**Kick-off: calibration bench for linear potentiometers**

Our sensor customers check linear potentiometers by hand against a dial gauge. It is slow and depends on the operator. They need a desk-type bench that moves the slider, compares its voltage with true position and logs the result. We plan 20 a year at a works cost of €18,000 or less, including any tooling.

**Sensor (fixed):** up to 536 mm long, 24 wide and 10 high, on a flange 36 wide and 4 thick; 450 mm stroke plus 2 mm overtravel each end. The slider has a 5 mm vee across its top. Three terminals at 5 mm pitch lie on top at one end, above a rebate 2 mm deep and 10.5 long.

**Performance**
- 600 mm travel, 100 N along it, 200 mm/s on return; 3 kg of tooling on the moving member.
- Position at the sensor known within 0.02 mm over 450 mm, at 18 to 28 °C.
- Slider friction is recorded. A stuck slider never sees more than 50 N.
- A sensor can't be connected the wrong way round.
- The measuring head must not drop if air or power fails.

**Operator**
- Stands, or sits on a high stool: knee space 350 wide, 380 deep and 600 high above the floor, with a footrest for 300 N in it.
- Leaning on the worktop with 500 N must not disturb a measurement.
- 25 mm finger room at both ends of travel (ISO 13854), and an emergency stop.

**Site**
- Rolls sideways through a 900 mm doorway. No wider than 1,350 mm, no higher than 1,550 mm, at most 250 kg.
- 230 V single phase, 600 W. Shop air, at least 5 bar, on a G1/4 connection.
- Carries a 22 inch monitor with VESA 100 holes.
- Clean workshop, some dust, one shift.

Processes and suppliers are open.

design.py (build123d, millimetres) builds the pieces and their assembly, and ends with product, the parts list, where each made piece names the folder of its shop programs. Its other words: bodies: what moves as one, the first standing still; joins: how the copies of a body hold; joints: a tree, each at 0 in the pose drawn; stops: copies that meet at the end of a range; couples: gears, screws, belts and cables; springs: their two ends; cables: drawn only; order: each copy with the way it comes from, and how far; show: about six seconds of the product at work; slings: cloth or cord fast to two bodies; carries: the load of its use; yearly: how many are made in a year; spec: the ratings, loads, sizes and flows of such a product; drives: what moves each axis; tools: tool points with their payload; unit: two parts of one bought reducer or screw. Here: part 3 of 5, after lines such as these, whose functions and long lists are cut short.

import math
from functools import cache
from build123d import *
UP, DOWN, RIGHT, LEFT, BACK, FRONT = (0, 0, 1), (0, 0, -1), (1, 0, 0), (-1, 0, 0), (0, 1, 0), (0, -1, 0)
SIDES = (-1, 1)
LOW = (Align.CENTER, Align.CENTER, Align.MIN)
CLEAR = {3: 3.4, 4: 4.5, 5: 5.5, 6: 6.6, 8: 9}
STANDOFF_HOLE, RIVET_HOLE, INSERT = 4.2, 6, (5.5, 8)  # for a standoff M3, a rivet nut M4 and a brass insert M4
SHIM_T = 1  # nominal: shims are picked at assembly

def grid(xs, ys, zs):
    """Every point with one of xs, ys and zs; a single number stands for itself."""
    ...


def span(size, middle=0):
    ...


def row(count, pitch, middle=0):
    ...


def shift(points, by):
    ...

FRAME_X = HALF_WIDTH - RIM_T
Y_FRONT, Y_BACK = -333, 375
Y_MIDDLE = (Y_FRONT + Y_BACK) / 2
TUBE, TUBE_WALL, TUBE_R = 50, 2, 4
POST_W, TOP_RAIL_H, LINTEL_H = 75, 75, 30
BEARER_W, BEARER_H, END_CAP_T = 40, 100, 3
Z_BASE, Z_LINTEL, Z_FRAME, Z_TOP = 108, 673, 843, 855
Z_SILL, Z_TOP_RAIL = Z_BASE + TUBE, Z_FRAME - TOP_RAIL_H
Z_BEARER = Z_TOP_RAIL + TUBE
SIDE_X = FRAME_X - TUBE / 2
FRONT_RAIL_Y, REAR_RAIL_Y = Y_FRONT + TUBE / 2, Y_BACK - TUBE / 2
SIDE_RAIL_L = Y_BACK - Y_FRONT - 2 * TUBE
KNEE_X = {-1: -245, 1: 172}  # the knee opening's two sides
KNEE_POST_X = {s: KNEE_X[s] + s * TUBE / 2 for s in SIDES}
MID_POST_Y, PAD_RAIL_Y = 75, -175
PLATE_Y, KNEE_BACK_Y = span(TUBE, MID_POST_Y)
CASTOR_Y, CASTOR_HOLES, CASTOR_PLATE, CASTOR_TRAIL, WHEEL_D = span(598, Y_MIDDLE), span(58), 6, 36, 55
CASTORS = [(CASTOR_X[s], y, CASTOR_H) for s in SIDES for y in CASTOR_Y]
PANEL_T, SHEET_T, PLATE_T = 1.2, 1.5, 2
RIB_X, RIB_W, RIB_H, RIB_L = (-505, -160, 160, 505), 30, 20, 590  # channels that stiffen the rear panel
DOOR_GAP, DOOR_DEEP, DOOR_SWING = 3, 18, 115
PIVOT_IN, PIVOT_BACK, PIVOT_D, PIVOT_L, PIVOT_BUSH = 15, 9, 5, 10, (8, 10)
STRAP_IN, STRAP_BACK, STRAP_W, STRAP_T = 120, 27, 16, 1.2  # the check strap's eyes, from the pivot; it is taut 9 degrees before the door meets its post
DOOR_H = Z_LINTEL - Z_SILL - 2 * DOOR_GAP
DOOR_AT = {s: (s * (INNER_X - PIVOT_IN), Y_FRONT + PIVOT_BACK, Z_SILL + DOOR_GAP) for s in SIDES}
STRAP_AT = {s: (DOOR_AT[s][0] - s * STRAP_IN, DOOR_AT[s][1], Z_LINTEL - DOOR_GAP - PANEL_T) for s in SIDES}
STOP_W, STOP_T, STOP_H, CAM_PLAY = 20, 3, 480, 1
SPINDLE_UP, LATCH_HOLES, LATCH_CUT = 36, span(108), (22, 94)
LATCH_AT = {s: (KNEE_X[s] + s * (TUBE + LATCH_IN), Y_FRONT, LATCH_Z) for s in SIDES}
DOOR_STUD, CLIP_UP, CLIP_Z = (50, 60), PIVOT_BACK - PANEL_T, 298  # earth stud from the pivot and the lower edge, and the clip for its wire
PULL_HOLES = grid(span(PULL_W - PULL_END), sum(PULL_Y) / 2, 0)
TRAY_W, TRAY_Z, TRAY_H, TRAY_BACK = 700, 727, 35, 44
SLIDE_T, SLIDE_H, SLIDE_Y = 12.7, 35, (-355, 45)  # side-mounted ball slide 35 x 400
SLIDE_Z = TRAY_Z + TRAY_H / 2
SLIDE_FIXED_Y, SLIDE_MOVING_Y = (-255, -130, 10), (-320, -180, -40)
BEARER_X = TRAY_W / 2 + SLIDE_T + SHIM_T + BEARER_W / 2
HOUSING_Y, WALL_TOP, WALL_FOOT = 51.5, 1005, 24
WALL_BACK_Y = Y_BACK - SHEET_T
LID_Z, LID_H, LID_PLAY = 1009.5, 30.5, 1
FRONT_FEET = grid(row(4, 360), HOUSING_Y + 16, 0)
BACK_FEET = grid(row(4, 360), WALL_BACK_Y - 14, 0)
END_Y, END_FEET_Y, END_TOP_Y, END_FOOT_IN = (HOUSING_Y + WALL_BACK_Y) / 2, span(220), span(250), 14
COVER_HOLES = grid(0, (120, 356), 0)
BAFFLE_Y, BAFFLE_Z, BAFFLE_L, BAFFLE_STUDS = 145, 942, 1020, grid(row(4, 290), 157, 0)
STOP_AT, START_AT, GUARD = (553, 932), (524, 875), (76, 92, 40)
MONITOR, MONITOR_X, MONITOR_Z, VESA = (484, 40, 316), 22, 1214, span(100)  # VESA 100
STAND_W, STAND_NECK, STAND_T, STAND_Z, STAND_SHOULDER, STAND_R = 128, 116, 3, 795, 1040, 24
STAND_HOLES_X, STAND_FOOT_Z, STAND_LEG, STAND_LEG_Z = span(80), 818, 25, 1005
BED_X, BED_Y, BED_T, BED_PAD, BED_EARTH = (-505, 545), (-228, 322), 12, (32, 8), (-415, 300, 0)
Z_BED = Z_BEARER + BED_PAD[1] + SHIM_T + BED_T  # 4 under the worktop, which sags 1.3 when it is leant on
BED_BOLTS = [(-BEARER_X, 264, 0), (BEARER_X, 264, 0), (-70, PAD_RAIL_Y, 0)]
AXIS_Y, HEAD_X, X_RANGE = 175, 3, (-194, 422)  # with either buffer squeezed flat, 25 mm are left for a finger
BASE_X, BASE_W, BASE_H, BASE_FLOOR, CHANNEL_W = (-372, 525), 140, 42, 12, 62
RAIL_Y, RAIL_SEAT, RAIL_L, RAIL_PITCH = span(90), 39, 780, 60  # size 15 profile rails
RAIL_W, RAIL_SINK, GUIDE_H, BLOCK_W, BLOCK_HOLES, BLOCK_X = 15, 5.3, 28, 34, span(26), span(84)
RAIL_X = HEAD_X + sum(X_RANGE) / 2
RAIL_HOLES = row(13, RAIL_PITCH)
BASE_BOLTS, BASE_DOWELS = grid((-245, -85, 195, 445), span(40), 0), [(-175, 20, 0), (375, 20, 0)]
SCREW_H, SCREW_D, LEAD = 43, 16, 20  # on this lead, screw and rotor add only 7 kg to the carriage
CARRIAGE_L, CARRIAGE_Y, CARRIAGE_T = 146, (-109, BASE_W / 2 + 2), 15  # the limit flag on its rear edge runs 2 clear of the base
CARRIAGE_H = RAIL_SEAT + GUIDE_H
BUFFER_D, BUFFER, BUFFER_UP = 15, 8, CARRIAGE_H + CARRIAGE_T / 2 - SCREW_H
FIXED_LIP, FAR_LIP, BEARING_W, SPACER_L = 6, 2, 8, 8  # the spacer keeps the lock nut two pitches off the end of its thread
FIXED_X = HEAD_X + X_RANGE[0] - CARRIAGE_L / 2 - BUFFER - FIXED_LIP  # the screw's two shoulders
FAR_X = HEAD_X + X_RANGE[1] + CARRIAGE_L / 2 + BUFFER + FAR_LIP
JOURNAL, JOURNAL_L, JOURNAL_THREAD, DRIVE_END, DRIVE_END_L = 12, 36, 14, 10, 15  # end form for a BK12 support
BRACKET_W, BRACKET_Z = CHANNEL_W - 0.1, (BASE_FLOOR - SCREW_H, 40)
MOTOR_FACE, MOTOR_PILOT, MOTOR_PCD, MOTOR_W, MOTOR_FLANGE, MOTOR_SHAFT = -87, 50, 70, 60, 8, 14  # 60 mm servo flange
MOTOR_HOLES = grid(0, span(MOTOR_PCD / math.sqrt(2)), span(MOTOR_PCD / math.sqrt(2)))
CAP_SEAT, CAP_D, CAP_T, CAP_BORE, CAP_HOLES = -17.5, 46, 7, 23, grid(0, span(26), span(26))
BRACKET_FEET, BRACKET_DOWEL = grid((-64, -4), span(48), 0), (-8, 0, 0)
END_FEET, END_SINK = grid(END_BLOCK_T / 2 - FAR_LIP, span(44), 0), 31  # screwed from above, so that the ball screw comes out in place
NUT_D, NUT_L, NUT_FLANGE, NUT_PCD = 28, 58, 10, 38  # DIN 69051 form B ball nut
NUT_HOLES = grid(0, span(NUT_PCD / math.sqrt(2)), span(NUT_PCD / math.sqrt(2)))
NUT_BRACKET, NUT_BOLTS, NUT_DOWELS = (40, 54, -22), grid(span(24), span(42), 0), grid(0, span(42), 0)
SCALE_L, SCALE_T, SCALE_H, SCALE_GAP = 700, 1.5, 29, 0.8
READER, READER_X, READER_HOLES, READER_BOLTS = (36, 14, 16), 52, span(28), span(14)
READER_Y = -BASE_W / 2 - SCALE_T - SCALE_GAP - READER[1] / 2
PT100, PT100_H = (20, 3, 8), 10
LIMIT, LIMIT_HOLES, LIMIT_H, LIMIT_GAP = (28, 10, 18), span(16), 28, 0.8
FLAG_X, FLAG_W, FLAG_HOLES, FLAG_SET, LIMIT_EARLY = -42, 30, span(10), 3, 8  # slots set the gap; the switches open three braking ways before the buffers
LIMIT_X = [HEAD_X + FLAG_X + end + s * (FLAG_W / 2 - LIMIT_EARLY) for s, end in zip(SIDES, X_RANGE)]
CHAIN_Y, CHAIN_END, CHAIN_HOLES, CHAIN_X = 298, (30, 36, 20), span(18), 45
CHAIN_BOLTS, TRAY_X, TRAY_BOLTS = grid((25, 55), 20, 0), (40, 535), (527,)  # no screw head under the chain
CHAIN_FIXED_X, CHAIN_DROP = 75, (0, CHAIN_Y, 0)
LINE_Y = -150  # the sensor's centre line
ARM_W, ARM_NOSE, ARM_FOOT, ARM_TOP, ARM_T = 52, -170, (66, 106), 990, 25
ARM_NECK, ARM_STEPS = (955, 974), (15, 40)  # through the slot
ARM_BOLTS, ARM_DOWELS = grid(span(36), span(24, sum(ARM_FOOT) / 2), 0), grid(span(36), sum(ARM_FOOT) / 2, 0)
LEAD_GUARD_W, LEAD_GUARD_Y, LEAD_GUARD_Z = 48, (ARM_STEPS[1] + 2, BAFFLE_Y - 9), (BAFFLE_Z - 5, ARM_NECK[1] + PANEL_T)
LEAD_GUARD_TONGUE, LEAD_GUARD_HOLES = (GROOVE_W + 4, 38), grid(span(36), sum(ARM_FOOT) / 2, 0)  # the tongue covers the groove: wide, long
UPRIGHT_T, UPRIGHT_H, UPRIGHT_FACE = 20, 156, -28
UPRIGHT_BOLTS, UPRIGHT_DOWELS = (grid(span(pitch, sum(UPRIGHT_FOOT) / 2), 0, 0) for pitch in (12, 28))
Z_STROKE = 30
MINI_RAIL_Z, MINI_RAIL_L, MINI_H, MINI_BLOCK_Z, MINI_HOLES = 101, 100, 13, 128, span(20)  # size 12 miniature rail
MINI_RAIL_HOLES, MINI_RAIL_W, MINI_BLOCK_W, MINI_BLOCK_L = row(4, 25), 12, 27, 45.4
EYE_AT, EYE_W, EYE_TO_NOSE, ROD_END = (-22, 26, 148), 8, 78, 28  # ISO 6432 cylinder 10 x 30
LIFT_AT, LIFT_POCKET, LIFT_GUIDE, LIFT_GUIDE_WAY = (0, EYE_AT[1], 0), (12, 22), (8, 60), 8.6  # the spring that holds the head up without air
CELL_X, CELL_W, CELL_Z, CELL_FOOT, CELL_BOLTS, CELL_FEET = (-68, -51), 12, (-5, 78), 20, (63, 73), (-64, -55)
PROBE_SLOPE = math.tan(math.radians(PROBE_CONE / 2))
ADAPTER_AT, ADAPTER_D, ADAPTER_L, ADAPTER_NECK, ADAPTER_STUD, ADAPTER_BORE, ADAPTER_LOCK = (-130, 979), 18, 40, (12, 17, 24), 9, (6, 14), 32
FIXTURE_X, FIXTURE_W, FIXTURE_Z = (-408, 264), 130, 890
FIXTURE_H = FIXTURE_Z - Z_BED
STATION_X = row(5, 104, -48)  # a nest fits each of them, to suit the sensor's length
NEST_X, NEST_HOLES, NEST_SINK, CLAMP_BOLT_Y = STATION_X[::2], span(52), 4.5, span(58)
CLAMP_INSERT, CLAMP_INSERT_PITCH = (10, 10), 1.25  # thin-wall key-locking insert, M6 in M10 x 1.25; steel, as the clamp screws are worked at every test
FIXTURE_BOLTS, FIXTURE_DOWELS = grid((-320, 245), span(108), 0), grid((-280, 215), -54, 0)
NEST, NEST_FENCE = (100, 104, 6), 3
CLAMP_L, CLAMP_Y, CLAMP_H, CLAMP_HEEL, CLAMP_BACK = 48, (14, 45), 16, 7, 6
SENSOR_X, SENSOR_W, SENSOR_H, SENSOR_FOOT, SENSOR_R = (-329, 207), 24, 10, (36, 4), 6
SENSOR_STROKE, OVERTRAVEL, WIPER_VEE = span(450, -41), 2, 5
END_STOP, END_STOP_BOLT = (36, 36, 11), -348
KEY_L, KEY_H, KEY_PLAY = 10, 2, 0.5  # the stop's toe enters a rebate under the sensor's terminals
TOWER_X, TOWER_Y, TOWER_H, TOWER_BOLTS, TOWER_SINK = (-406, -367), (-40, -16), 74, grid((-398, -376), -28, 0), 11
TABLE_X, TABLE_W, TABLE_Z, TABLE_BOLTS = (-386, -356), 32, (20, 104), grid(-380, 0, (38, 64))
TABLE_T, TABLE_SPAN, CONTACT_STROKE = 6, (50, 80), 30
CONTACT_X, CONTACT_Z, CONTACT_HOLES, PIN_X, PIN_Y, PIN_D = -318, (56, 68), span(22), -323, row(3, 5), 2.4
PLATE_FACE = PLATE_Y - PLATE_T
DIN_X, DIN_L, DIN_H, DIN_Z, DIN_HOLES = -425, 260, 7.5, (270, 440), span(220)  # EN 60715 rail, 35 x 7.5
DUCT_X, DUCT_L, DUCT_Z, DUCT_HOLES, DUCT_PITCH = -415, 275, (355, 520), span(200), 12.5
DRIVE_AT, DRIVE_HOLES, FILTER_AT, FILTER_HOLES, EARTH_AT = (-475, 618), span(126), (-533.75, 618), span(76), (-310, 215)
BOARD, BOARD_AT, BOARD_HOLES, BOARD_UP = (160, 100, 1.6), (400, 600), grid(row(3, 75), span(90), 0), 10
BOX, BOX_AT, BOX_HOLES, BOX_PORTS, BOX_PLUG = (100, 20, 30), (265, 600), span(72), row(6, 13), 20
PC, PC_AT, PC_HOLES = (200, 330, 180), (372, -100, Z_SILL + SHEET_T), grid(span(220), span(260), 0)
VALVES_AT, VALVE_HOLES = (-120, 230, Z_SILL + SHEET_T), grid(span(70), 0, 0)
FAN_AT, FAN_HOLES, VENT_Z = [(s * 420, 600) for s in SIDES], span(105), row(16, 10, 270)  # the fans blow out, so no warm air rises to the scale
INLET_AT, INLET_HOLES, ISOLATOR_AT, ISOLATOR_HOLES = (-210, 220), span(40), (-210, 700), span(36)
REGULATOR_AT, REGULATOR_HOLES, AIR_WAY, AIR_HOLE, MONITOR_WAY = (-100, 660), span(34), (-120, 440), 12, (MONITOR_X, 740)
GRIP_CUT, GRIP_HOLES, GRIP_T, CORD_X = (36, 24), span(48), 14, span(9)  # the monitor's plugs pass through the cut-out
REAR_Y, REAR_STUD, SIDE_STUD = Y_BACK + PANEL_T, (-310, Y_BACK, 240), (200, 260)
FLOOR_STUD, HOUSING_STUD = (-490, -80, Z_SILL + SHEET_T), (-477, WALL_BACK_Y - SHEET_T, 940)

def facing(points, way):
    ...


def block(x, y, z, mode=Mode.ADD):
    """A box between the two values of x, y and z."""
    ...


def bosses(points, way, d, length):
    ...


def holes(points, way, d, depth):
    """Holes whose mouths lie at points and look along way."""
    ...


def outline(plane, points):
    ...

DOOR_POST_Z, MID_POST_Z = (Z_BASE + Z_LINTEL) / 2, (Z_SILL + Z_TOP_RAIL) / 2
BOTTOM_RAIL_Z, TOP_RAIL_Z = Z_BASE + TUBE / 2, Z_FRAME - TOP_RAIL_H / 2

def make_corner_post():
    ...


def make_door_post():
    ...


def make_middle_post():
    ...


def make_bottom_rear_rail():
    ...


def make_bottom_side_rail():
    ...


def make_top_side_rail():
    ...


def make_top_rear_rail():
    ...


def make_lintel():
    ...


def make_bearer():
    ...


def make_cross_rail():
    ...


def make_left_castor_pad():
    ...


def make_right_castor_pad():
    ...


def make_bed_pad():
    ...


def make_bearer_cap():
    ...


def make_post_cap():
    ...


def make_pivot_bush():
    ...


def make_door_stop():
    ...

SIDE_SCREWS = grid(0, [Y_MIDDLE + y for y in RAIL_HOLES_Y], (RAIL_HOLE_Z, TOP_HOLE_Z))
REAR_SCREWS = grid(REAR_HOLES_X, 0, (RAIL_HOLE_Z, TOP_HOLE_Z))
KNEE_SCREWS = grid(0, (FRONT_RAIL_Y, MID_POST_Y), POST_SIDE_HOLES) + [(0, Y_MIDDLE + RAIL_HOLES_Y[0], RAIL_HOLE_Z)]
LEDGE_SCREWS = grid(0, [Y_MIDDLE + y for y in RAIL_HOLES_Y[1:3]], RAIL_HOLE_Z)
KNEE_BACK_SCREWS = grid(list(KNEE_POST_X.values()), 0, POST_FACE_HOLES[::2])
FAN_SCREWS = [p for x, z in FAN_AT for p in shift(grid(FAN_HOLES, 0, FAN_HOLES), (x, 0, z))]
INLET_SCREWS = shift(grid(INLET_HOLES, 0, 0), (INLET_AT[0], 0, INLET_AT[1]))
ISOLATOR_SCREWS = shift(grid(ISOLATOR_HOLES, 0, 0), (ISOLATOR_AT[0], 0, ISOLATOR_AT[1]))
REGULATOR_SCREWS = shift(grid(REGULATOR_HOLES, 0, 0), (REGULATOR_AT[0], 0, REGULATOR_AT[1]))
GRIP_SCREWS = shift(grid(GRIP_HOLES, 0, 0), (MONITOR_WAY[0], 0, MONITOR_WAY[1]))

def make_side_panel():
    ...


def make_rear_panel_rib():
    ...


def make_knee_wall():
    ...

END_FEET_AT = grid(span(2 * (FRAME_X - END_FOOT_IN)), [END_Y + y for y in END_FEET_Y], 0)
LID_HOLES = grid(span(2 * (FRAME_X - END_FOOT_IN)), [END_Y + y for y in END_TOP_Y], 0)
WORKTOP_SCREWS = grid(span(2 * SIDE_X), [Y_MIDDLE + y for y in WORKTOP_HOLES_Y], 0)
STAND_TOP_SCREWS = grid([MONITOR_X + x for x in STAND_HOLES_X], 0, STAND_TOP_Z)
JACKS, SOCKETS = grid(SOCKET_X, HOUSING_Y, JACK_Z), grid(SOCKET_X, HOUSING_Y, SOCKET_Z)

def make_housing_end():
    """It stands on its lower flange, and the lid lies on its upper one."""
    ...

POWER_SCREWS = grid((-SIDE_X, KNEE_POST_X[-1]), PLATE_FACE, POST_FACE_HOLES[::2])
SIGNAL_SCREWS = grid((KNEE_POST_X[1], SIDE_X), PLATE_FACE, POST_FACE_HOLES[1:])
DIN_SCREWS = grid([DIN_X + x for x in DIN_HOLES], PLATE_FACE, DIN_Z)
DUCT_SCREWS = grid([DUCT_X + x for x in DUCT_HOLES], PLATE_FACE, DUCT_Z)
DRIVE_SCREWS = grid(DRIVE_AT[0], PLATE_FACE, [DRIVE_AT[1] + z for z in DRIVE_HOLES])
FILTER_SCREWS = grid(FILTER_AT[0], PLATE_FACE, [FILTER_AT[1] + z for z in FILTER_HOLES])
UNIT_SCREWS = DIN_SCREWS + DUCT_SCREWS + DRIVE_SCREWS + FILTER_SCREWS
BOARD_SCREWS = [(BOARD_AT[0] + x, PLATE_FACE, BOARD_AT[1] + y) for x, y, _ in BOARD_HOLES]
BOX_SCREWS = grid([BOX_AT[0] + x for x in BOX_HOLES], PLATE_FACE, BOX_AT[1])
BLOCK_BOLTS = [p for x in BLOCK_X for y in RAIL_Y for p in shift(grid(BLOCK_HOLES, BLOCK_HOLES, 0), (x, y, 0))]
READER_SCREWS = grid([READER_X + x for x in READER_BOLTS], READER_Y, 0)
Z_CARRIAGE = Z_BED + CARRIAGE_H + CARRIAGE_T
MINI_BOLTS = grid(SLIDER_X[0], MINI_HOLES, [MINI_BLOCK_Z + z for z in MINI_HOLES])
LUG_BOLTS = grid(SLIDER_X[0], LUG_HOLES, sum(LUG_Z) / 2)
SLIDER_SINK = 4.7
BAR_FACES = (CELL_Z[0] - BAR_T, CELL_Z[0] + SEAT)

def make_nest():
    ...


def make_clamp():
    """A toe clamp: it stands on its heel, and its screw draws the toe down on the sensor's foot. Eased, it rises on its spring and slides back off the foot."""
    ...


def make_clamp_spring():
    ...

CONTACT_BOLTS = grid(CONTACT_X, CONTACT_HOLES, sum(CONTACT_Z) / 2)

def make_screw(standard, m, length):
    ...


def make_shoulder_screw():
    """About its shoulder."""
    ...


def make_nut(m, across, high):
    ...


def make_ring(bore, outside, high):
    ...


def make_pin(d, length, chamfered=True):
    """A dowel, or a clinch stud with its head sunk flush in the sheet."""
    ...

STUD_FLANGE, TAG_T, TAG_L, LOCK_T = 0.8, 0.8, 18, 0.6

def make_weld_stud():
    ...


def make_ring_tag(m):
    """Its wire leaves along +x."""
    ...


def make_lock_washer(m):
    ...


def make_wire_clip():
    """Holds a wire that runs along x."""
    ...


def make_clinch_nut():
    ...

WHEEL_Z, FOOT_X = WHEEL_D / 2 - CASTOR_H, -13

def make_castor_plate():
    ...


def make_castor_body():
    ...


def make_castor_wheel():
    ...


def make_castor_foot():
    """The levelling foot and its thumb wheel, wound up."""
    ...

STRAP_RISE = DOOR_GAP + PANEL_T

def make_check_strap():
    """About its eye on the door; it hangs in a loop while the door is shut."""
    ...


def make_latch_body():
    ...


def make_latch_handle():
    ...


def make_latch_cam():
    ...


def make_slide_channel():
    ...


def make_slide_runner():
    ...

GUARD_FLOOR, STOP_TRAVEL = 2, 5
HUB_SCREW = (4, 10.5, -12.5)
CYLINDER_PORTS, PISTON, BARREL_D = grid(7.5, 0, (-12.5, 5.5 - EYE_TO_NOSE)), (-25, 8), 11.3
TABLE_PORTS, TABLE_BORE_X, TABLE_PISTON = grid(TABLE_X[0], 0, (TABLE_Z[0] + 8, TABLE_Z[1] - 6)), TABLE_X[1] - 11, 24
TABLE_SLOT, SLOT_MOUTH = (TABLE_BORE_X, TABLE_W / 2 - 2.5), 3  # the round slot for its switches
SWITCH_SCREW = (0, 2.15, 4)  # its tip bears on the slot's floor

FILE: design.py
def make_table():
    with BuildPart() as table:
        block((TABLE_X[1] + 0.1, TABLE_X[1] + TABLE_T), span(TABLE_W), TABLE_SPAN)
        block((TABLE_BORE_X, TABLE_X[1] + 1), span(5), (TABLE_SPAN[1] - TABLE_PISTON, TABLE_SPAN[1]))
        bosses([(TABLE_BORE_X, 0, TABLE_SPAN[1])], DOWN, 9.9, TABLE_PISTON)
        holes([(TABLE_X[1] + TABLE_T, y, z) for _, y, z in CONTACT_BOLTS], RIGHT, 3, TABLE_T)
    return table.part


SENSOR_TOP = NEST[2] + SENSOR_H


def make_spring_pin():
    """From its tip up."""
    collar = CONTACT_Z[0] - SENSOR_TOP - CONTACT_STROKE
    with BuildPart() as pin:
        bosses([(0, 0, 0)], UP, 1.5, 6)
        bosses([(0, 0, 6)], UP, PIN_D, 20)
        bosses([(0, 0, collar)], DOWN, 4, 1)  # its collar bears under the block
        with Locations(*grid(0, 0, (collar + 3, collar + 7))):
            Cone(PIN_D / 2 + 0.05, PIN_D / 2, 2, align=LOW)  # barbs
    return pin.part


WIPER_L = 14


def make_sensor():
    with BuildPart() as sensor:
        block(SENSOR_X, span(SENSOR_FOOT[0]), (0, SENSOR_FOOT[1]))
        fillet(sensor.edges().filter_by(Axis.Z), SENSOR_R)
        with BuildSketch():
            with Locations((sum(SENSOR_X) / 2, 0)):
                RectangleRounded(SENSOR_X[1] - SENSOR_X[0], SENSOR_W, SENSOR_R)
        extrude(amount=SENSOR_H)
        block((SENSOR_X[0], SENSOR_X[0] + KEY_L + KEY_PLAY), span(SENSOR_FOOT[0]), (0, KEY_H), Mode.SUBTRACT)
        way = (SENSOR_STROKE[0] - OVERTRAVEL - WIPER_L / 2, SENSOR_STROKE[1] + OVERTRAVEL + WIPER_L / 2)
        block(way, span(16), (2, SENSOR_H - 2), Mode.SUBTRACT)
        block(way, span(8), (2, SENSOR_H), Mode.SUBTRACT)
        block(span(8, PIN_X), span(18), (SENSOR_H - 2, SENSOR_H), Mode.SUBTRACT)
    return sensor.part


def make_sensor_terminals():
    """Three pads on an insulating board."""
    with BuildPart() as board:
        block(span(8, PIN_X), span(18), (SENSOR_H - 2, SENSOR_H - 0.3))
        with Locations(*grid(PIN_X, PIN_Y, SENSOR_H - 0.3)):
            Box(6, 3.5, 0.3, align=LOW)
    return board.part


def make_wiper():
    """The vee runs across it, so the probe pin floats sideways."""
    with BuildPart() as wiper:
        block(span(WIPER_L), span(15.8), (2.05, SENSOR_H - 2.05))
        block(span(WIPER_L), span(7.6), (2.05, SENSOR_H))
        vee = [(-WIPER_VEE / 2, SENSOR_H), (0, SENSOR_H - WIPER_VEE / 2 / PROBE_SLOPE), (WIPER_VEE / 2, SENSOR_H)]
        extrude(outline(Plane.XZ, vee), SENSOR_W / 2, both=True, mode=Mode.SUBTRACT)
    return wiper.part


# ---- Bought electrics and air; what hangs on a backplate looks along -y

def make_din_rail():
    with BuildPart() as rail:
        half = [(0, 13.5), (1 - DIN_H, 13.5), (1 - DIN_H, 17.5), (-DIN_H, 17.5), (-DIN_H, 12.5), (-1, 12.5)]
        extrude(outline(Plane.YZ, half + [(y, -z) for y, z in half[::-1]]), DIN_L / 2, both=True)
        holes(grid(DIN_HOLES, 0, 0), BACK, CLEAR[4], 1)
    return rail.part


MODULES = {  # name: x, rail, wide, deep, high, poles and their pitch; the poles line up with the ducts' slots
    "Breaker": (FILTER_AT[0], 0, 27, 70, 82, 2, DUCT_PITCH), "Mains terminals": (-421.25, 0, 70, 42, 50, 11, DUCT_PITCH / 2), "24 V supply": (-340, 0, 40, 100, 90, 3, DUCT_PITCH),
    "Earth terminals": (FLOOR_STUD[0], 0, 57, 42, 50, 9, DUCT_PITCH / 2),
    "Contactor": (-483.75, 1, 45, 57, 58, 4, DUCT_PITCH), "Safety relay": (-421.25, 1, 45, 114, 99, 4, DUCT_PITCH), "Control terminals": (-346.25, 1, 95, 42, 50, 15, DUCT_PITCH / 2)}
MODULE_Y, TERMINAL_OUT, TIER, TIERS = PLATE_FACE - DIN_H, 18, 10, {"Safety relay": 2}


def make_module(name):
    """A unit that clips on the 35 mm rail, with one or two tiers of terminals at the top and at the bottom."""
    wide, deep, high, poles, pitch = MODULES[name][2:]
    step = min(18, deep / 3)
    with BuildPart() as module:
        half = [(0, 17.6), (1.05, 17.6), (1.05, 17), (3, 18), (3, 21), (0, 21), (0, high / 2), (step - deep, high / 2), (step - deep, high / 2 - 14), (-deep, high / 2 - 14)]
        extrude(outline(Plane.YZ, half + [(y, -z) for y, z in half[::-1]]), wide / 2, both=True)
        for tier in range(TIERS.get(name, 1)):
            holes(grid(row(poles, pitch), step * (1 - tier) - deep, span(high - 14 - 28 * tier)), FRONT, 4.2, 4)
            for s in SIDES:
                holes(grid(row(poles, pitch), tier * TIER - TERMINAL_OUT, s * high / 2), (0, 0, s), 4.2, 5)
    return module.part


def make_duct():
    with BuildPart() as duct:
        block(span(DUCT_L), (-40, 0), span(25))
        block(span(DUCT_L), (-40, -1.5), span(22), Mode.SUBTRACT)
        with Locations(*grid(row(21, DUCT_PITCH), -24, 0)):
            Box(7, 32, 25, mode=Mode.SUBTRACT)
        holes(grid(DUCT_HOLES, 0, 0), BACK, CLEAR[4], 1.5)
    return duct.part


DRIVE_DEEP, DRIVE_PLUG_X, DRIVE_PLUGS = 142, -6, row(5, 21)


def make_servo_drive():
    with BuildPart() as drive:
        block(span(42), (-3, 0), span(140))
        block(span(42), (-130, 0), span(112))
        with Locations(*grid(21, -60, row(7, 14))):
            Box(12, 100, 8, mode=Mode.SUBTRACT)  # heat sink
        for z in DRIVE_PLUGS:  # supply with earth, motor, encoder, control and safe torque off
            block(span(16, DRIVE_PLUG_X), (-DRIVE_DEEP, -130), span(17, z))
        holes(grid(0, 0, DRIVE_HOLES), BACK, CLEAR[4], 3)
    return drive.part


FILTER_H, FILTER_TERMINAL = 62, 10


def make_filter_terminal():
    """L, N and PE."""
    with BuildPart() as terminals:
        Box(3 * DUCT_PITCH, 9, FILTER_TERMINAL)
        for s in SIDES:
            holes(grid(row(3, DUCT_PITCH), 0, s * FILTER_TERMINAL / 2), (0, 0, s), 3.5, 4)
    return terminals.part


def make_mains_filter():
    with BuildPart() as case:
        block(span(30), (-1.5, 0), span(88))
        block(span(50), (-30, 0), span(FILTER_H))
        holes(grid(0, 0, FILTER_HOLES), BACK, CLEAR[4], 1.5)
    return case.part


def make_switch_box():
    """Five sockets for switches and one for 24 V on top; its trunk leaves below."""
    with BuildPart() as box:
        block(span(BOX[0]), (-BOX[1], 0), span(BOX[2]))
        fillet(box.edges().filter_by(Axis.Y), 3)
        bosses(grid(BOX_PORTS, -BOX[1] / 2, BOX[2] / 2), UP, 10, BOX_PLUG)
        holes(grid(BOX_HOLES, 0, 0), BACK, CLEAR[4], BOX[1])
    return box.part


def make_computer():
    w, deep, h = PC
    with BuildPart() as case:
        Box(*PC, align=LOW)
        block(span(w + 40), span(deep - 40), (0, 2))
        with Locations(*grid(row(9, 12, -30), -deep / 2, h / 2)):
            Box(5, 6, 130, mode=Mode.SUBTRACT)  # intake
        holes([(70, -deep / 2, 140)], FRONT, 16, 2)
        block((-85, 85), (deep / 2, deep / 2 + 10), (120, 160))  # the cards' plugs
        holes(PC_HOLES, DOWN, CLEAR[4], 2)
    return case.part


def make_instrument(w, deep, h):
    with BuildPart() as case:
        block(span(w), span(deep), (6, 6 + h))
        fillet(case.edges().filter_by(Axis.Y), 4)
        bosses(grid(span(w - 30), span(deep - 50), 0), UP, 14, 6)
        block(span(0.7 * w, -0.05 * w), (-deep / 2, 1.5 - deep / 2), (0.6 * h, 0.95 * h), Mode.SUBTRACT)  # display
        bosses(grid(row(3, w / 4), -deep / 2, 0.3 * h), FRONT, 11, 4)
    return case.part


VALVE_X, VALVE_PORTS, VALVE_TOP, GAUGE_PORT, GAUGE_L = span(24), span(20), 60, (-42, 15, 10), 30


def make_valve_manifold():
    with BuildPart() as manifold:
        block(span(84), span(60), (0, 20))
        for x in VALVE_X:
            block(span(18, x), (-28, 28), (20, 47))
            block(span(20, x), (-62, -28), (22, 52))  # solenoid
        bosses(grid(VALVE_X, VALVE_PORTS, 47), UP, 10, VALVE_TOP - 47)  # push-in outlets
        bosses([(0, 30, 10)], BACK, 13, 14)
        bosses(grid(span(40), 30, 10), BACK, 11, 18)  # silencers
        holes(VALVE_HOLES, DOWN, CLEAR[4], 20)
        holes([GAUGE_PORT], LEFT, 5, 5.5)
    return manifold.part


def make_pressure_switch():
    with BuildPart() as switch:
        with BuildSketch():
            RegularPolygon(7, 6, major_radius=False)
        extrude(amount=6)
        bosses([(0, 0, 0)], UP, 13, GAUGE_L)
        bosses([(0, 0, 0)], DOWN, 5, 4)
    return switch.part


AIR_INLET, G_QUARTER = (56, 24, 0), (13.16, 1.337)  # ISO 228 G1/4: diameter and pitch

def make_regulator():
    with BuildPart() as unit:
        block(span(48), (0, 44), span(40))
        bosses([(0, 24, 20)], UP, 28, 38)
        bosses([(0, 24, -20)], DOWN, 34, 70)
        bosses([(0, 44, 0)], BACK, 38, 18)  # gauge
        bosses([(-38, 24, 0)], RIGHT, 13, 14)  # push-in outlet
        block((24, 56), span(24, 24), span(24))
        bosses([(40, 24, 12)], UP, 22, 18)  # shut-off knob
        holes([AIR_INLET], RIGHT, G_QUARTER[0], 11)
        holes(grid(REGULATOR_HOLES, 0, 0), FRONT, 4, 9)
    return unit.part


def make_fan():
    with BuildPart() as fan:
        block(span(120), (-25, 0), span(120))
        fillet(fan.edges().filter_by(Axis.Y), 5)
        holes([(0, 0, 0)], BACK, 116, 25)
        bosses([(0, 0, 0)], FRONT, 42, 23)
        with Locations(Plane.XZ.offset(1)):
            Box(118, 4, 2)
            Box(4, 118, 2)
        with Locations(Plane.XZ.offset(13)), PolarLocations(37, 7):
            Box(36, 26, 1.5, rotation=(35, 0, 0))
        holes(grid(FAN_HOLES, 0, FAN_HOLES), BACK, 4, 25)
    return fan.part


def make_fan_filter():
    with BuildPart() as grille:
        block(span(125), (0, 8), span(125))
        fillet(grille.edges().filter_by(Axis.Y), 5)
        with Locations(*grid(0, 4, row(12, 8))):
            Box(92, 8, 5, mode=Mode.SUBTRACT)
        holes(grid(FAN_HOLES, 0, FAN_HOLES), FRONT, CLEAR[4], 8)
    return grille.part


def make_inlet():
    with BuildPart() as inlet:
        block(span(50), (0, 3), span(23))
        block(span(27.4), (-24, 0), span(19.4))
        fillet(inlet.edges().filter_by(Axis.Y), 2.5)
        block(span(24), (-14, 3), span(16), Mode.SUBTRACT)  # IEC 60320 C14
        with Locations((-7, -14, -2), (7, -14, -2), (0, -14, 2)):
            Box(2, 13, 4, align=(Align.CENTER, Align.MIN, Align.CENTER))
        holes(grid(INLET_HOLES, 0, 0), FRONT, CLEAR[3], 3)
    return inlet.part


def make_cord_grip():
    with BuildPart() as grip:
        block(span(60), (-GRIP_T, 0), span(36))
        fillet(grip.edges().filter_by(Axis.Y), 4)
        holes(grid(CORD_X, 0, 0), BACK, 6, GRIP_T)
        holes(grid(GRIP_HOLES, 0, 0), BACK, 4, 11)
    return grip.part


def make_isolator():
    with BuildPart() as switch:
        block(span(48), (-55, 0), span(48))
        holes(grid(ISOLATOR_HOLES, 0, 0), BACK, 4, 12)
        holes([(0, 0, 0)], BACK, 6, 12)
    return switch.part


def make_isolator_knob():
    with BuildPart() as knob:
        block(span(50), (0, 4), span(50))
        bosses([(0, 4, 0)], BACK, 24, 8)
        block(span(9), (4, 26), span(42))
        bosses([(0, 0, 0)], FRONT, 6, 12)
        holes(grid(ISOLATOR_HOLES, 0, 0), FRONT, CLEAR[4], 4)
    return knob.part


# ---- Where the pieces stand

ORIGIN = (0, 0, 0)
BED, WORKTOP = (0, 0, Z_BED), (0, 0, Z_FRAME)
AXIS = (0, AXIS_Y, Z_BED)
SCREW_Z = Z_BED + SCREW_H
FIXED, FAR, NUT = (FIXED_X, AXIS_Y, SCREW_Z), (FAR_X, AXIS_Y, SCREW_Z), (HEAD_X, AXIS_Y, SCREW_Z)
CARRIAGE = (HEAD_X, AXIS_Y, Z_CARRIAGE)
ARM, HEAD, FIXTURE = (HEAD_X, 0, ARM_TOP), (0, LINE_Y, ARM_TOP), (0, LINE_Y, FIXTURE_Z)
EYE = shift([EYE_AT], HEAD)[0]
LEAD_GUARD_AT = (HEAD_X, 0, LEAD_GUARD_Z[1])
READER_AT = (HEAD_X + READER_X, AXIS_Y + READER_Y, Z_BED + SCALE_H)
SCALE_AT = (RAIL_X + READER_X, AXIS_Y - BASE_W / 2, Z_BED + SCALE_H)
PT100_AT = (*SCALE_AT[:2], Z_BED + PT100_H)
LIFT_FOOT = shift([LIFT_AT], (0, LINE_Y, ARM_TOP - LIFT_POCKET[1]))[0]
HEAD_SWITCHES = shift(grid(0, 0, (0, -Z_STROKE)), (*EYE[:2], EYE[2] + PISTON[0] - PISTON[1] / 2))
TABLE_SWITCHES = shift(grid(*TABLE_SLOT, (0, -CONTACT_STROKE)), (0, LINE_Y, FIXTURE_Z + TABLE_SPAN[1] - TABLE_PISTON / 2))
FLAG_AT = (HEAD_X + FLAG_X, AXIS_Y + CARRIAGE_Y[1], Z_CARRIAGE - CARRIAGE_T / 2)
LIMITS = grid(LIMIT_X, AXIS_Y + BASE_W / 2, Z_BED + LIMIT_H)
MOVING_END, FIXED_END = (HEAD_X + CHAIN_X, CHAIN_Y, Z_CARRIAGE + PLATE_T), (CHAIN_FIXED_X, CHAIN_Y, Z_BED + SHEET_T)
ADAPTER = (HEAD_X + ARM_W / 2, *ADAPTER_AT)
STOP = (STOP_AT[0], HOUSING_Y - GUARD_FLOOR, STOP_AT[1])
SPINDLE = {s: shift([LATCH_AT[s]], (0, 0, SPINDLE_UP))[0] for s in SIDES}
DOOR_STUDS = [(DOOR_AT[s][0] - s * DOOR_STUD[0], Y_FRONT + PANEL_T, DOOR_AT[s][2] + DOOR_STUD[1]) for s in SIDES]
BONDS = [*(Plane(p, x_dir=UP, z_dir=BACK).location for p in DOOR_STUDS), Plane(REAR_STUD, x_dir=DOWN, z_dir=FRONT).location,
         *(Plane((s * FRAME_X, *SIDE_STUD), x_dir=DOWN, z_dir=(-s, 0, 0)).location for s in SIDES),
         Plane(FLOOR_STUD, x_dir=BACK, z_dir=UP).location, Plane(HOUSING_STUD, x_dir=DOWN, z_dir=FRONT).location]
BED_TAG = Pos(*BED) * Pos(*BED_EARTH) * Rot(0, 0, 180)
TAGS = [*(place * Pos(0, 0, STUD_FLANGE) for place in BONDS), BED_TAG]
STRAP_ENDS = shift(STRAP_AT.values(), (0, STRAP_BACK, STRAP_RISE))
WASHER_T = 0.8
EARTH = (EARTH_AT[0], PLATE_FACE, EARTH_AT[1])
Z_PAD = Z_BEARER + BED_PAD[1]
SPACER_X, COUPLING_X = FIXED_X - 2 * BEARING_W - SPACER_L, FIXED_X - JOURNAL_L - 19.5
TURNED = {-1: Rot(0, 0, 180), 1: Rot(0, 0, 0)}  # a piece drawn for the right side
UPRIGHT_PANEL = Rot(90, 0, 0)  # a piece drawn along z, on a wall that looks to the front
ALONG_X, ON_UPRIGHT = Rot(0, 90, 0), Rot(0, -90, 0)
SCREW_HUB, MOTOR_HUB = (Pos(COUPLING_X, AXIS_Y, SCREW_Z) * turn for turn in (ON_UPRIGHT, ALONG_X * Rot(0, 0, 90)))


def spots(points, by=ORIGIN):
    return [Pos(*p) for p in shift(points, by)]


def heads(points, way, by=ORIGIN):
    """Places for fasteners whose bearing faces lie at points, moved by by, and look along way."""
    return facing(shift(points, by), way)


def both(points, x, way=1):
    """The same fasteners on the left and on the right: x gives each side's face; way 1 looks outward, -1 inward."""
    return [place for s in SIDES for place in heads(points, (s * way, 0, 0), (x[s], 0, 0))]


PLACES = {
    "Corner post": spots(grid(span(2 * FRAME_X - POST_W), (FRONT_RAIL_Y, REAR_RAIL_Y), (Z_BASE + Z_FRAME) / 2)),
    "Door post": [Pos(KNEE_POST_X[s], FRONT_RAIL_Y, DOOR_POST_Z) * TURNED[-s] for s in SIDES],
    "Middle post": [Pos(x, MID_POST_Y, MID_POST_Z) * TURNED[-s] for s in SIDES for x in (s * SIDE_X, KNEE_POST_X[s])],
    "Bottom side rail": [Pos(x, Y_MIDDLE, BOTTOM_RAIL_Z) * TURNED[way] for s in SIDES for x, way in ((s * SIDE_X, s), (KNEE_POST_X[s], -s))],
    "Top side rail": [Pos(s * SIDE_X, Y_MIDDLE, TOP_RAIL_Z) * TURNED[s] for s in SIDES],
    "Bottom rear rail": [Pos(0, REAR_RAIL_Y, BOTTOM_RAIL_Z)],
    "Top rear rail": [Pos(0, REAR_RAIL_Y, TOP_RAIL_Z)],
    "Lintel": [Pos(0, FRONT_RAIL_Y, Z_LINTEL + LINTEL_H / 2)],
    "Bearer": spots(grid(span(2 * BEARER_X), Y_MIDDLE, Z_BEARER - BEARER_H / 2)),
    "Bearer cap": spots(grid(span(2 * BEARER_X), span(SIDE_RAIL_L + END_CAP_T, Y_MIDDLE), (Z_BEARER - BEARER_H + Z_TOP_RAIL) / 2)),
    "Post cap": spots(grid(list(KNEE_POST_X.values()), FRONT_RAIL_Y, Z_BASE)),
    "Cross rail": spots(grid(0, (PAD_RAIL_Y, MID_POST_Y), Z_BEARER - TUBE / 2)),
    "Left castor pad": spots(CASTORS[:2]),
    "Right castor pad": spots(CASTORS[2:]),
    "Bed pad": spots(BED_BOLTS, (0, 0, Z_BEARER)),
    "Door stop": spots([(KNEE_X[s] + s * (TUBE + STOP_W / 2), Y_FRONT + DOOR_DEEP + STOP_T / 2, (Z_SILL + Z_LINTEL) / 2) for s in SIDES]),
    "Side panel": spots(grid((-FRAME_X - PANEL_T, FRAME_X), 0, 0)),
    "Knee wall": spots(grid((KNEE_X[-1], KNEE_X[1] - PANEL_T), 0, 0)),
    "Housing end": [Pos(s * FRAME_X, END_Y, Z_TOP) * TURNED[-s] for s in SIDES],
    "Rear panel rib": spots(grid(RIB_X, Y_BACK, MID_POST_Z)),
    "Nest": spots(grid(NEST_X, 0, 0), FIXTURE),
    "Clamp insert": spots(grid(STATION_X, CLAMP_BOLT_Y, -CLAMP_INSERT[1]), FIXTURE),
    "Clamp spring": spots(grid(NEST_X, CLAMP_BOLT_Y, 0), FIXTURE),
    "Clamp": [Pos(x, LINE_Y, FIXTURE_Z + NEST[2]) * TURNED[s] for x in NEST_X for s in SIDES],
    **dict.fromkeys(("Castor plate", "Castor body", "Castor foot"), spots(CASTORS)),
    "Castor wheel": spots(CASTORS, (CASTOR_TRAIL, 0, WHEEL_Z)),
    "Latch body": spots(LATCH_AT.values()),
    "Latch handle": spots(SPINDLE.values()),
    "Latch cam": [Pos(*SPINDLE[s]) * Rot(0, 90 + 90 * s, 0) for s in SIDES],
    "Door washer": spots(DOOR_AT.values(), (0, 0, -DOOR_GAP)),
    **dict.fromkeys(("Door pivot", "Pivot bush"), [place for s in SIDES for place in heads([DOOR_AT[s]], UP, (0, 0, -DOOR_GAP)) + heads([DOOR_AT[s]], DOWN, (0, 0, DOOR_H + DOOR_GAP))]),
    "Check strap": spots(STRAP_AT.values()),
    "Strap stud": heads(STRAP_AT.values(), DOWN, (0, 0, PANEL_T)),
    "Strap washer": heads([*STRAP_AT.values(), *STRAP_ENDS], DOWN, (0, 0, -STRAP_T)),
    "Strap nut": heads(STRAP_AT.values(), DOWN, (0, 0, -STRAP_T - WASHER_T)),
    "Knee washer": both(KNEE_SCREWS, {s: KNEE_X[s] - s * PANEL_T for s in SIDES}, -1),
    "Knee back washer": heads(KNEE_BACK_SCREWS, BACK, (0, KNEE_BACK_Y + PANEL_T, 0)),
    "Cover washer": heads(COVER_HOLES + LID_HOLES, UP, (0, 0, LID_Z + SHEET_T)),
    "Lead guard washer": heads(LEAD_GUARD_HOLES, UP, LEAD_GUARD_AT),
    "Ledge shim": both(LEDGE_SCREWS, {s: KNEE_X[s] - s * PANEL_T for s in SIDES}, -1),
    "Slide shim": both(grid(0, SLIDE_FIXED_Y, SLIDE_Z), {s: s * (TRAY_W / 2 + SLIDE_T) for s in SIDES}),
    "Flag washer": heads(grid(FLAG_HOLES, PLATE_T, 0), BACK, FLAG_AT),
    "Reader washer": heads(shift(READER_SCREWS, CARRIAGE), UP, (0, 0, -7)),
    "Worktop insert": spots(WORKTOP_SCREWS, WORKTOP),
    "Backplate nut": heads(UNIT_SCREWS, BACK, (0, PLATE_T, 0)),
    "Box nut": heads(BOX_SCREWS, BACK, (0, PLATE_T, 0)),
    "Chain nut": heads(grid(CHAIN_HOLES, 0, -PLATE_T), DOWN, MOVING_END),
    "Bonding stud": BONDS,
    "Bonding tag": TAGS,
    "Bonding washer": [place * Pos(0, 0, TAG_T) for place in TAGS],
    "Bonding nut": [place * Pos(0, 0, STUD_FLANGE + TAG_T + LOCK_T) for place in BONDS],
    "Wire clip": [*(Plane((DOOR_AT[s][0], Y_FRONT + PANEL_T, CLIP_Z), x_dir=UP, z_dir=BACK).location for s in SIDES),
                  *(Pos(DOOR_AT[s][0], -150, Z_SILL + SHEET_T) * Rot(0, 0, 90) for s in SIDES)],
    "Filter terminal": spots(grid(0, 0, span(FILTER_H + FILTER_TERMINAL)), (FILTER_AT[0] + DUCT_PITCH / 2, MODULE_Y - TERMINAL_OUT, FILTER_AT[1])),
    "Earth tag": [Plane(EARTH, x_dir=LEFT, z_dir=FRONT).location],
    **dict.fromkeys(("Slide channel", "Slide runner"), [Pos(s * (TRAY_W / 2 + SLIDE_T), 0, SLIDE_Z) * Rot(0, 90 - 90 * s, 0) for s in SIDES]),
    "Floor nut": heads(PC_HOLES, DOWN, (*PC_AT[:2], Z_SILL)) + heads(VALVE_HOLES, DOWN, (*VALVES_AT[:2], Z_SILL)),
    "Wall nut": heads(LID_HOLES, DOWN, (0, 0, LID_Z - 2 * SHEET_T)),
    "Stand nut": heads(STAND_TOP_SCREWS, FRONT, (0, WALL_BACK_Y - SHEET_T, 0)),
    "Cover nut": heads(COVER_HOLES, DOWN, (0, 0, LID_Z - SHEET_T)),
    "Baffle stud": heads(BAFFLE_STUDS, DOWN, (0, 0, LID_Z)),
    "Baffle nut": heads(BAFFLE_STUDS, DOWN, (0, 0, LID_Z - SHEET_T - PANEL_T)),
    "Excitation socket": heads(JACKS, FRONT),
    "Excitation socket nut": heads(JACKS, BACK, (0, SHEET_T, 0)),
    "Measuring socket": heads(SOCKETS, FRONT),
    "Measuring socket nut": heads(SOCKETS, BACK, (0, SHEET_T, 0)),
    "Bed shim": spots(BED_BOLTS, (0, 0, Z_PAD)),
    "Bed washer": spots(BED_BOLTS, BED),
    "Base dowel": spots(BASE_DOWELS, (0, AXIS_Y, Z_BED - 10)),
    "Fixture dowel": spots(FIXTURE_DOWELS, (0, LINE_Y, Z_BED - 10)),
    "Nut dowel": spots(NUT_DOWELS, (HEAD_X, AXIS_Y, Z_BED + CARRIAGE_H - 6)),
    "Arm dowel": spots(ARM_DOWELS, (HEAD_X, 0, Z_CARRIAGE - 6)),
    "Upright dowel": spots(UPRIGHT_DOWELS, (0, LINE_Y, ARM_TOP - 6)),
    "Head switch": spots(HEAD_SWITCHES),
    "Table switch": spots(TABLE_SWITCHES),
    "Switch screw": heads(TABLE_SWITCHES, BACK, SWITCH_SCREW),
    "Guide rail": spots(grid(RAIL_X, RAIL_Y, RAIL_SEAT), AXIS),
    "Guide block": [Pos(HEAD_X + x, AXIS_Y + y, Z_BED + RAIL_SEAT) * TURNED[s] for s, x in zip(SIDES, BLOCK_X) for y in RAIL_Y],
    **dict.fromkeys(("Fixed bearing outer", "Fixed bearing inner"), heads(grid((0, -BEARING_W), 0, 0), LEFT, FIXED)),
    "Buffer": heads([(FIXED_LIP, 0, BUFFER_UP)], RIGHT, FIXED) + heads([(-FAR_LIP, 0, BUFFER_UP)], LEFT, FAR),
    "Limit switch": spots(LIMITS),
    "Chain end": spots([FIXED_END, MOVING_END]),
    "Head elbow": [Plane(p, x_dir=BACK, z_dir=RIGHT).location for p in shift(CYLINDER_PORTS, EYE)],
    "Table elbow": [Plane(p, x_dir=BACK, z_dir=LEFT).location for p in shift(TABLE_PORTS, FIXTURE)],
    "Spring pin": spots(grid(PIN_X, PIN_Y, SENSOR_TOP + CONTACT_STROKE), FIXTURE),
    "Mounting rail": spots(grid(DIN_X, PLATE_FACE, DIN_Z)),
    "Duct": spots(grid(DUCT_X, PLATE_FACE, DUCT_Z)),
    "Board standoff": heads(BOARD_SCREWS, FRONT, (0, PLATE_T, 0)),
    "Fan": spots([(x, Y_BACK, z) for x, z in FAN_AT]),
    "Fan filter": spots([(x, REAR_Y, z) for x, z in FAN_AT]),
    "Inlet nut": heads(INLET_SCREWS, FRONT, (0, Y_BACK, 0)),
}

CAP, BUTTON = "ISO4762", "ISO7380"


def over(washer, t):
    return [place * Pos(0, 0, t) for place in PLACES[washer]]


# Door pivots, castor screws and all screws on the axis, the head and the tower go in with thread locker.
SCREWS = {  # name: standard, thread, length, places
    "Castor screw": (CAP, 6, 16, [place for c in CASTORS for place in heads(grid(CASTOR_HOLES, CASTOR_HOLES, -CASTOR_PLATE), DOWN, c)]),
    "Knee screw": (BUTTON, 4, 10, over("Knee washer", LOCK_T)),
    "Ledge screw": (BUTTON, 4, 14, over("Ledge shim", SHIM_T + PLATE_T)),
    "Knee back screw": (BUTTON, 4, 10, over("Knee back washer", LOCK_T)),
    "Side screw": (BUTTON, 4, 10, both(SIDE_SCREWS, {s: s * (FRAME_X + PANEL_T) for s in SIDES})),
    "Rear screw": (BUTTON, 4, 10, heads(REAR_SCREWS, BACK, (0, REAR_Y, 0))),
    "Latch screw": (BUTTON, 4, 6, [place for s in SIDES for place in heads(grid(0, PANEL_T, LATCH_HOLES), BACK, LATCH_AT[s])]),
    "Strap screw": (BUTTON, 4, 12, over("Strap washer", WASHER_T)[2:]),
    "Slide screw": (BUTTON, 4, 12, both(grid(0, SLIDE_FIXED_Y, SLIDE_Z), {s: s * (TRAY_W / 2 + SLIDE_T - 1.2) for s in SIDES}, -1)),
    "Tray screw": (BUTTON, 4, 6, both(grid(0, SLIDE_MOVING_Y, SLIDE_Z), {s: s * (TRAY_W / 2 - PANEL_T) for s in SIDES}, -1)),
    "Pull screw": (BUTTON, 4, 10, heads(PULL_HOLES, UP, (0, 0, TRAY_Z + PANEL_T))),
    "Worktop screw": (CAP, 4, 10, heads(WORKTOP_SCREWS, DOWN, (0, 0, Z_FRAME - TUBE_WALL))),
    "Housing screw": (BUTTON, 5, 12, heads(FRONT_FEET + BACK_FEET + END_FEET_AT, UP, (0, 0, Z_TOP + SHEET_T))),
    "Cover screw": (BUTTON, 4, 8, over("Cover washer", LOCK_T)),
    "Stand screw": (BUTTON, 4, 10, heads(STAND_TOP_SCREWS, BACK, (0, Y_BACK + STAND_T, 0))),
    "Stand foot screw": (BUTTON, 4, 12, heads(grid(STAND_HOLES_X, 0, STAND_FOOT_Z), BACK, (MONITOR_X, Y_BACK + STAND_T, 0))),
    "Monitor screw": (BUTTON, 4, 10, heads(grid(VESA, 0, VESA), BACK, (MONITOR_X, Y_BACK + STAND_T, MONITOR_Z))),
    "Bed screw": (CAP, 8, 25, heads(BED_BOLTS, UP, (0, 0, Z_BED + 1.6))),
    "Bed earth screw": (CAP, 4, 10, over("Bonding washer", LOCK_T)[-1:]),
    "Base screw": (CAP, 6, 16, heads(BASE_BOLTS, UP, (0, AXIS_Y, Z_BED + BASE_FLOOR - 6.5))),
    "Rail screw": (CAP, 4, 16, heads(grid(RAIL_HOLES, RAIL_Y, RAIL_SEAT + RAIL_W - RAIL_SINK), UP, (RAIL_X, AXIS_Y, Z_BED))),
    "Bracket screw": (CAP, 5, 16, heads(BRACKET_FEET, DOWN, (FIXED_X, AXIS_Y, Z_BED + 5.5))),
    "End block screw": (CAP, 5, 50, heads(shift(END_FEET, FAR), UP, (0, 0, BRACKET_Z[1] - END_SINK))),
    "Cap screw": (CAP, 4, 30, heads(shift(CAP_HOLES, FIXED), RIGHT, (FIXED_LIP, 0, 0))),
    "Hub screw": (CAP, 3, 12, [hub * facing([HUB_SCREW], RIGHT)[0] for hub in (SCREW_HUB, MOTOR_HUB)]),
    "Motor screw": (CAP, 5, 16, heads(shift(MOTOR_HOLES, FIXED), LEFT, (MOTOR_FACE - MOTOR_FLANGE, 0, 0))),
    "Ball nut screw": (CAP, 5, 20, heads(shift(NUT_HOLES, NUT), LEFT, (-NUT_BRACKET[0] / 2 - NUT_FLANGE, 0, 0))),
    "Block screw": (CAP, 4, 12, heads(shift(BLOCK_BOLTS, CARRIAGE), UP, (0, 0, -7))),
    "Nut bracket screw": (CAP, 5, 16, heads(shift(NUT_BOLTS, CARRIAGE), UP, (0, 0, -7))),
    "Reader bracket screw": (CAP, 4, 16, over("Reader washer", WASHER_T)),
    "Read head screw": (CAP, 3, 16, heads(grid(READER_HOLES, 0, 6 - READER[2] / 2), DOWN, READER_AT)),
    "Flag screw": (CAP, 3, 8, over("Flag washer", 0.5)),
    "Limit screw": (CAP, 3, 16, [place for p in LIMITS for place in heads(grid(LIMIT_HOLES, LIMIT[1], 0), BACK, p)]),
    "Chain bracket screw": (BUTTON, 4, 10, heads(shift(CHAIN_BOLTS, CARRIAGE), UP, (0, 0, PLATE_T))),
    "Moving end screw": (BUTTON, 4, 6, heads(grid(CHAIN_HOLES, 0, 2), UP, MOVING_END)),
    "Chain tray screw": (BUTTON, 4, 12, heads(grid(CHAIN_HOLES, 0, 2), UP, FIXED_END) + heads(grid(TRAY_BOLTS, CHAIN_Y, SHEET_T), UP, BED)),
    "Arm screw": (CAP, 5, 60, heads(ARM_BOLTS, UP, (HEAD_X, 0, ARM_NECK[1] - 5.5))),
    "Lead guard screw": (BUTTON, 4, 8, over("Lead guard washer", LOCK_T)),
    "Upright screw": (CAP, 5, 30, heads(shift(UPRIGHT_BOLTS, HEAD), DOWN, (0, 0, 5.5 - ARM_T))),
    "Mini rail screw": (CAP, 3, 8, heads(grid(UPRIGHT_FACE - 3.5, 0, [MINI_RAIL_Z + z for z in MINI_RAIL_HOLES]), LEFT, HEAD)),
    "Mini block screw": (CAP, 3, 8, heads(shift(MINI_BOLTS, HEAD), LEFT, (SLIDER_SINK, 0, 0))),
    "Lug screw": (CAP, 3, 12, heads(shift(LUG_BOLTS, HEAD), LEFT, (SLIDER_SINK, 0, 0))),
    "Eye screw": (CAP, 4, 30, heads([EYE], BACK, (0, EYE_W / 2, 0))),
    "Cell screw": (CAP, 3, 25, heads(grid(CELL_X[0], 0, CELL_BOLTS), LEFT, HEAD)),
    "Bar screw": (CAP, 3, 16, heads(grid(CELL_FEET, 0, BAR_FACES[0] + 3.2), DOWN, HEAD)),
    "Fixture screw": (CAP, 6, 55, heads(shift(FIXTURE_BOLTS, FIXTURE), UP, (0, 0, -6.5))),
    "Nest screw": (CAP, 4, 12, heads(grid([x + dx for x in NEST_X for dx in NEST_HOLES], 0, NEST[2] - NEST_SINK), UP, FIXTURE)),
    "Clamp screw": (CAP, 6, 25, heads(grid(NEST_X, CLAMP_BOLT_Y, NEST[2] + CLAMP_H - 6.5), UP, FIXTURE)),
    "End stop screw": (CAP, 6, 16, heads([(END_STOP_BOLT, 0, END_STOP[2] - 6.5)], UP, FIXTURE)),
    "Tower screw": (CAP, 5, 50, heads(shift(TOWER_BOLTS, FIXTURE), DOWN, (0, 0, TOWER_SINK - FIXTURE_H))),
    "Table screw": (CAP, 4, 40, heads(shift(TABLE_BOLTS, FIXTURE), BACK, (0, TABLE_W / 2, 0))),
    "Contact screw": (CAP, 3, 30, heads(shift(CONTACT_BOLTS, FIXTURE), RIGHT, (-7, 0, 0))),
    "Backplate screw": (BUTTON, 4, 12, heads(POWER_SCREWS + SIGNAL_SCREWS, FRONT)),
    "Mounting rail screw": (BUTTON, 4, 6, heads(DIN_SCREWS, FRONT, (0, -1, 0))),
    "Duct screw": (BUTTON, 4, 6, heads(DUCT_SCREWS, FRONT, (0, -1.5, 0))),
    "Drive screw": (BUTTON, 4, 8, heads(DRIVE_SCREWS, FRONT, (0, -3, 0))),
    "Filter screw": (BUTTON, 4, 6, heads(FILTER_SCREWS, FRONT, (0, -1.5, 0))),
    "Board screw": (BUTTON, 3, 8, heads(BOARD_SCREWS, FRONT, (0, -BOARD_UP - BOARD[2], 0))),
    "Box screw": (CAP, 4, 25, heads(BOX_SCREWS, FRONT, (0, -BOX[1], 0))),
    "Computer screw": (BUTTON, 4, 8, heads(shift(PC_HOLES, PC_AT), UP, (0, 0, 2))),
    "Valve screw": (CAP, 4, 25, heads(shift(VALVE_HOLES, VALVES_AT), UP, (0, 0, 20))),
    "Fan screw": (BUTTON, 4, 20, heads(FAN_SCREWS, BACK, (0, REAR_Y + 8, 0))),
    "Inlet screw": (BUTTON, 3, 8, heads(INLET_SCREWS, BACK, (0, REAR_Y + 3, 0))),
    "Grip screw": (BUTTON, 4, 10, heads(GRIP_SCREWS, BACK, (0, REAR_Y, 0))),
    "Isolator screw": (BUTTON, 4, 16, heads(ISOLATOR_SCREWS, BACK, (0, REAR_Y + 4, 0))),
    "Regulator screw": (BUTTON, 4, 8, heads(REGULATOR_SCREWS, FRONT, (0, Y_BACK, 0))),
}
PLACES.update({name: entry[3] for name, entry in SCREWS.items()})

RIVETED = {  # the screws that go into the frame's tubes, and what each clamps
    "Knee screw": PANEL_T + LOCK_T, "Knee back screw": PANEL_T + LOCK_T, "Ledge screw": PANEL_T + SHIM_T + PLATE_T, "Side screw": PANEL_T, "Rear screw": PANEL_T,
    "Slide screw": 1.2 + SHIM_T, "Strap screw": STRAP_T + WASHER_T, "Stand foot screw": STAND_T, "Backplate screw": PLATE_T}

PLACES["Rivet nut"] = [place * Pos(0, 0, -grip) for name, grip in RIVETED.items() for place in PLACES[name]]


def all_of(name, piece=None):
    """Every copy of a piece in its place; a screw needs only its name."""
    piece = make_screw(*SCREWS[name][:3]) if piece is None else piece
    return [place * piece for place in PLACES[name]]


def module(name):
    return Pos(MODULES[name][0], MODULE_Y, DIN_Z[MODULES[name][1]]) * make_module(name)


if __name__ == "__main__":
    assembly = Compound(children=[
        *all_of("Corner post", make_corner_post()),  # Corner post
        *all_of("Door post", make_door_post()),  # Door post
        *all_of("Middle post", make_middle_post()),  # Middle post
        *all_of("Bottom side rail", make_bottom_side_rail()),  # Bottom side rail
        *all_of("Top side rail", make_top_side_rail()),  # Top side rail
        *all_of("Bottom rear rail", make_bottom_rear_rail()),  # Bottom rear rail
        *all_of("Top rear rail", make_top_rear_rail()),  # Top rear rail
        *all_of("Lintel", make_lintel()),  # Lintel
        *all_of("Bearer", make_bearer()),  # Bearer
        *all_of("Bearer cap", make_bearer_cap()),  # Bearer cap
        *all_of("Post cap", make_post_cap()),  # Post cap
        *all_of("Cross rail", make_cross_rail()),  # Cross rail
        *all_of("Left castor pad", make_left_castor_pad()),  # Left castor pad
        *all_of("Right castor pad", make_right_castor_pad()),  # Right castor pad
        *all_of("Bed pad", make_bed_pad()),  # Bed pad
        *all_of("Door stop", make_door_stop()),  # Door stop
        *all_of("Side panel", make_side_panel()),  # Side panel
        *all_of("Knee wall", make_knee_wall()),  # Knee wall
        *all_of("Housing end", make_housing_end()),  # Housing end
        *all_of("Rear panel rib", make_rear_panel_rib()),  # Rear panel rib
        *all_of("Nest", make_nest()),  # Nest
        *all_of("Clamp", make_clamp()),  # Clamp
        *all_of("Clamp spring", make_clamp_spring()),  # Clamp spring
        *all_of("Clamp insert", make_ring(6, *CLAMP_INSERT)),  # Clamp insert
        *all_of("Castor plate", make_castor_plate()),  # Castor plate
        *all_of("Castor body", make_castor_body()),  # Castor body
        *all_of("Castor foot", make_castor_foot()),  # Castor foot
        *all_of("Castor wheel", make_castor_wheel()),  # Castor wheel
        *all_of("Latch body", make_latch_body()),  # Latch body
        *all_of("Latch handle", make_latch_handle()),  # Latch handle
        *all_of("Latch cam", make_latch_cam()),  # Latch cam
        *all_of("Door washer", make_ring(PIVOT_D + 0.2, 10, DOOR_GAP)),  # Door washer
        *all_of("Door pivot", make_shoulder_screw()),  # Door pivot
        *all_of("Pivot bush", make_pivot_bush()),  # Pivot bush
        *all_of("Check strap", make_check_strap()),  # Check strap
        *all_of("Strap stud", make_pin(4, 10, False)),  # Strap stud
        *all_of("Strap washer", make_ring(4.3, 9, WASHER_T)),  # Strap washer
        *all_of("Strap nut", make_nut(4, 7, 5)),  # Strap nut
        *all_of("Knee washer", make_lock_washer(4)),  # Knee washer
        *all_of("Knee back washer", make_lock_washer(4)),  # Knee back washer
        *all_of("Cover washer", make_lock_washer(4)),  # Cover washer
        *all_of("Lead guard washer", make_lock_washer(4)),  # Lead guard washer
        *all_of("Ledge shim", make_ring(4.3, 12, SHIM_T)),  # Ledge shim
        *all_of("Slide shim", make_ring(4.3, 12, SHIM_T)),  # Slide shim
        *all_of("Flag washer", make_ring(3.2, 7, 0.5)),  # Flag washer
        *all_of("Reader washer", make_ring(4.3, 9, WASHER_T)),  # Reader washer
        *all_of("Worktop insert", make_ring(4, *INSERT)),  # Worktop insert
        *all_of("Backplate nut", make_clinch_nut()),  # Backplate nut
        *all_of("Box nut", make_clinch_nut()),  # Box nut
        *all_of("Chain nut", make_clinch_nut()),  # Chain nut
        *all_of("Bonding stud", make_weld_stud()),  # Bonding stud
        *all_of("Bonding tag", make_ring_tag(4)),  # Bonding tag
        *all_of("Bonding washer", make_lock_washer(4)),  # Bonding washer
        *all_of("Bonding nut", make_nut(4, 7, 3.2)),  # Bonding nut
        *all_of("Wire clip", make_wire_clip()),  # Wire clip
        *all_of("Filter terminal", make_filter_terminal()),  # Filter terminal
        *all_of("Earth tag", make_ring_tag(6)),  # Earth tag
        *all_of("Slide channel", make_slide_channel()),  # Slide channel
        *all_of("Slide runner", make_slide_runner()),  # Slide runner
        *all_of("Floor nut", make_clinch_nut()),  # Floor nut
        *all_of("Wall nut", make_clinch_nut()),  # Wall nut
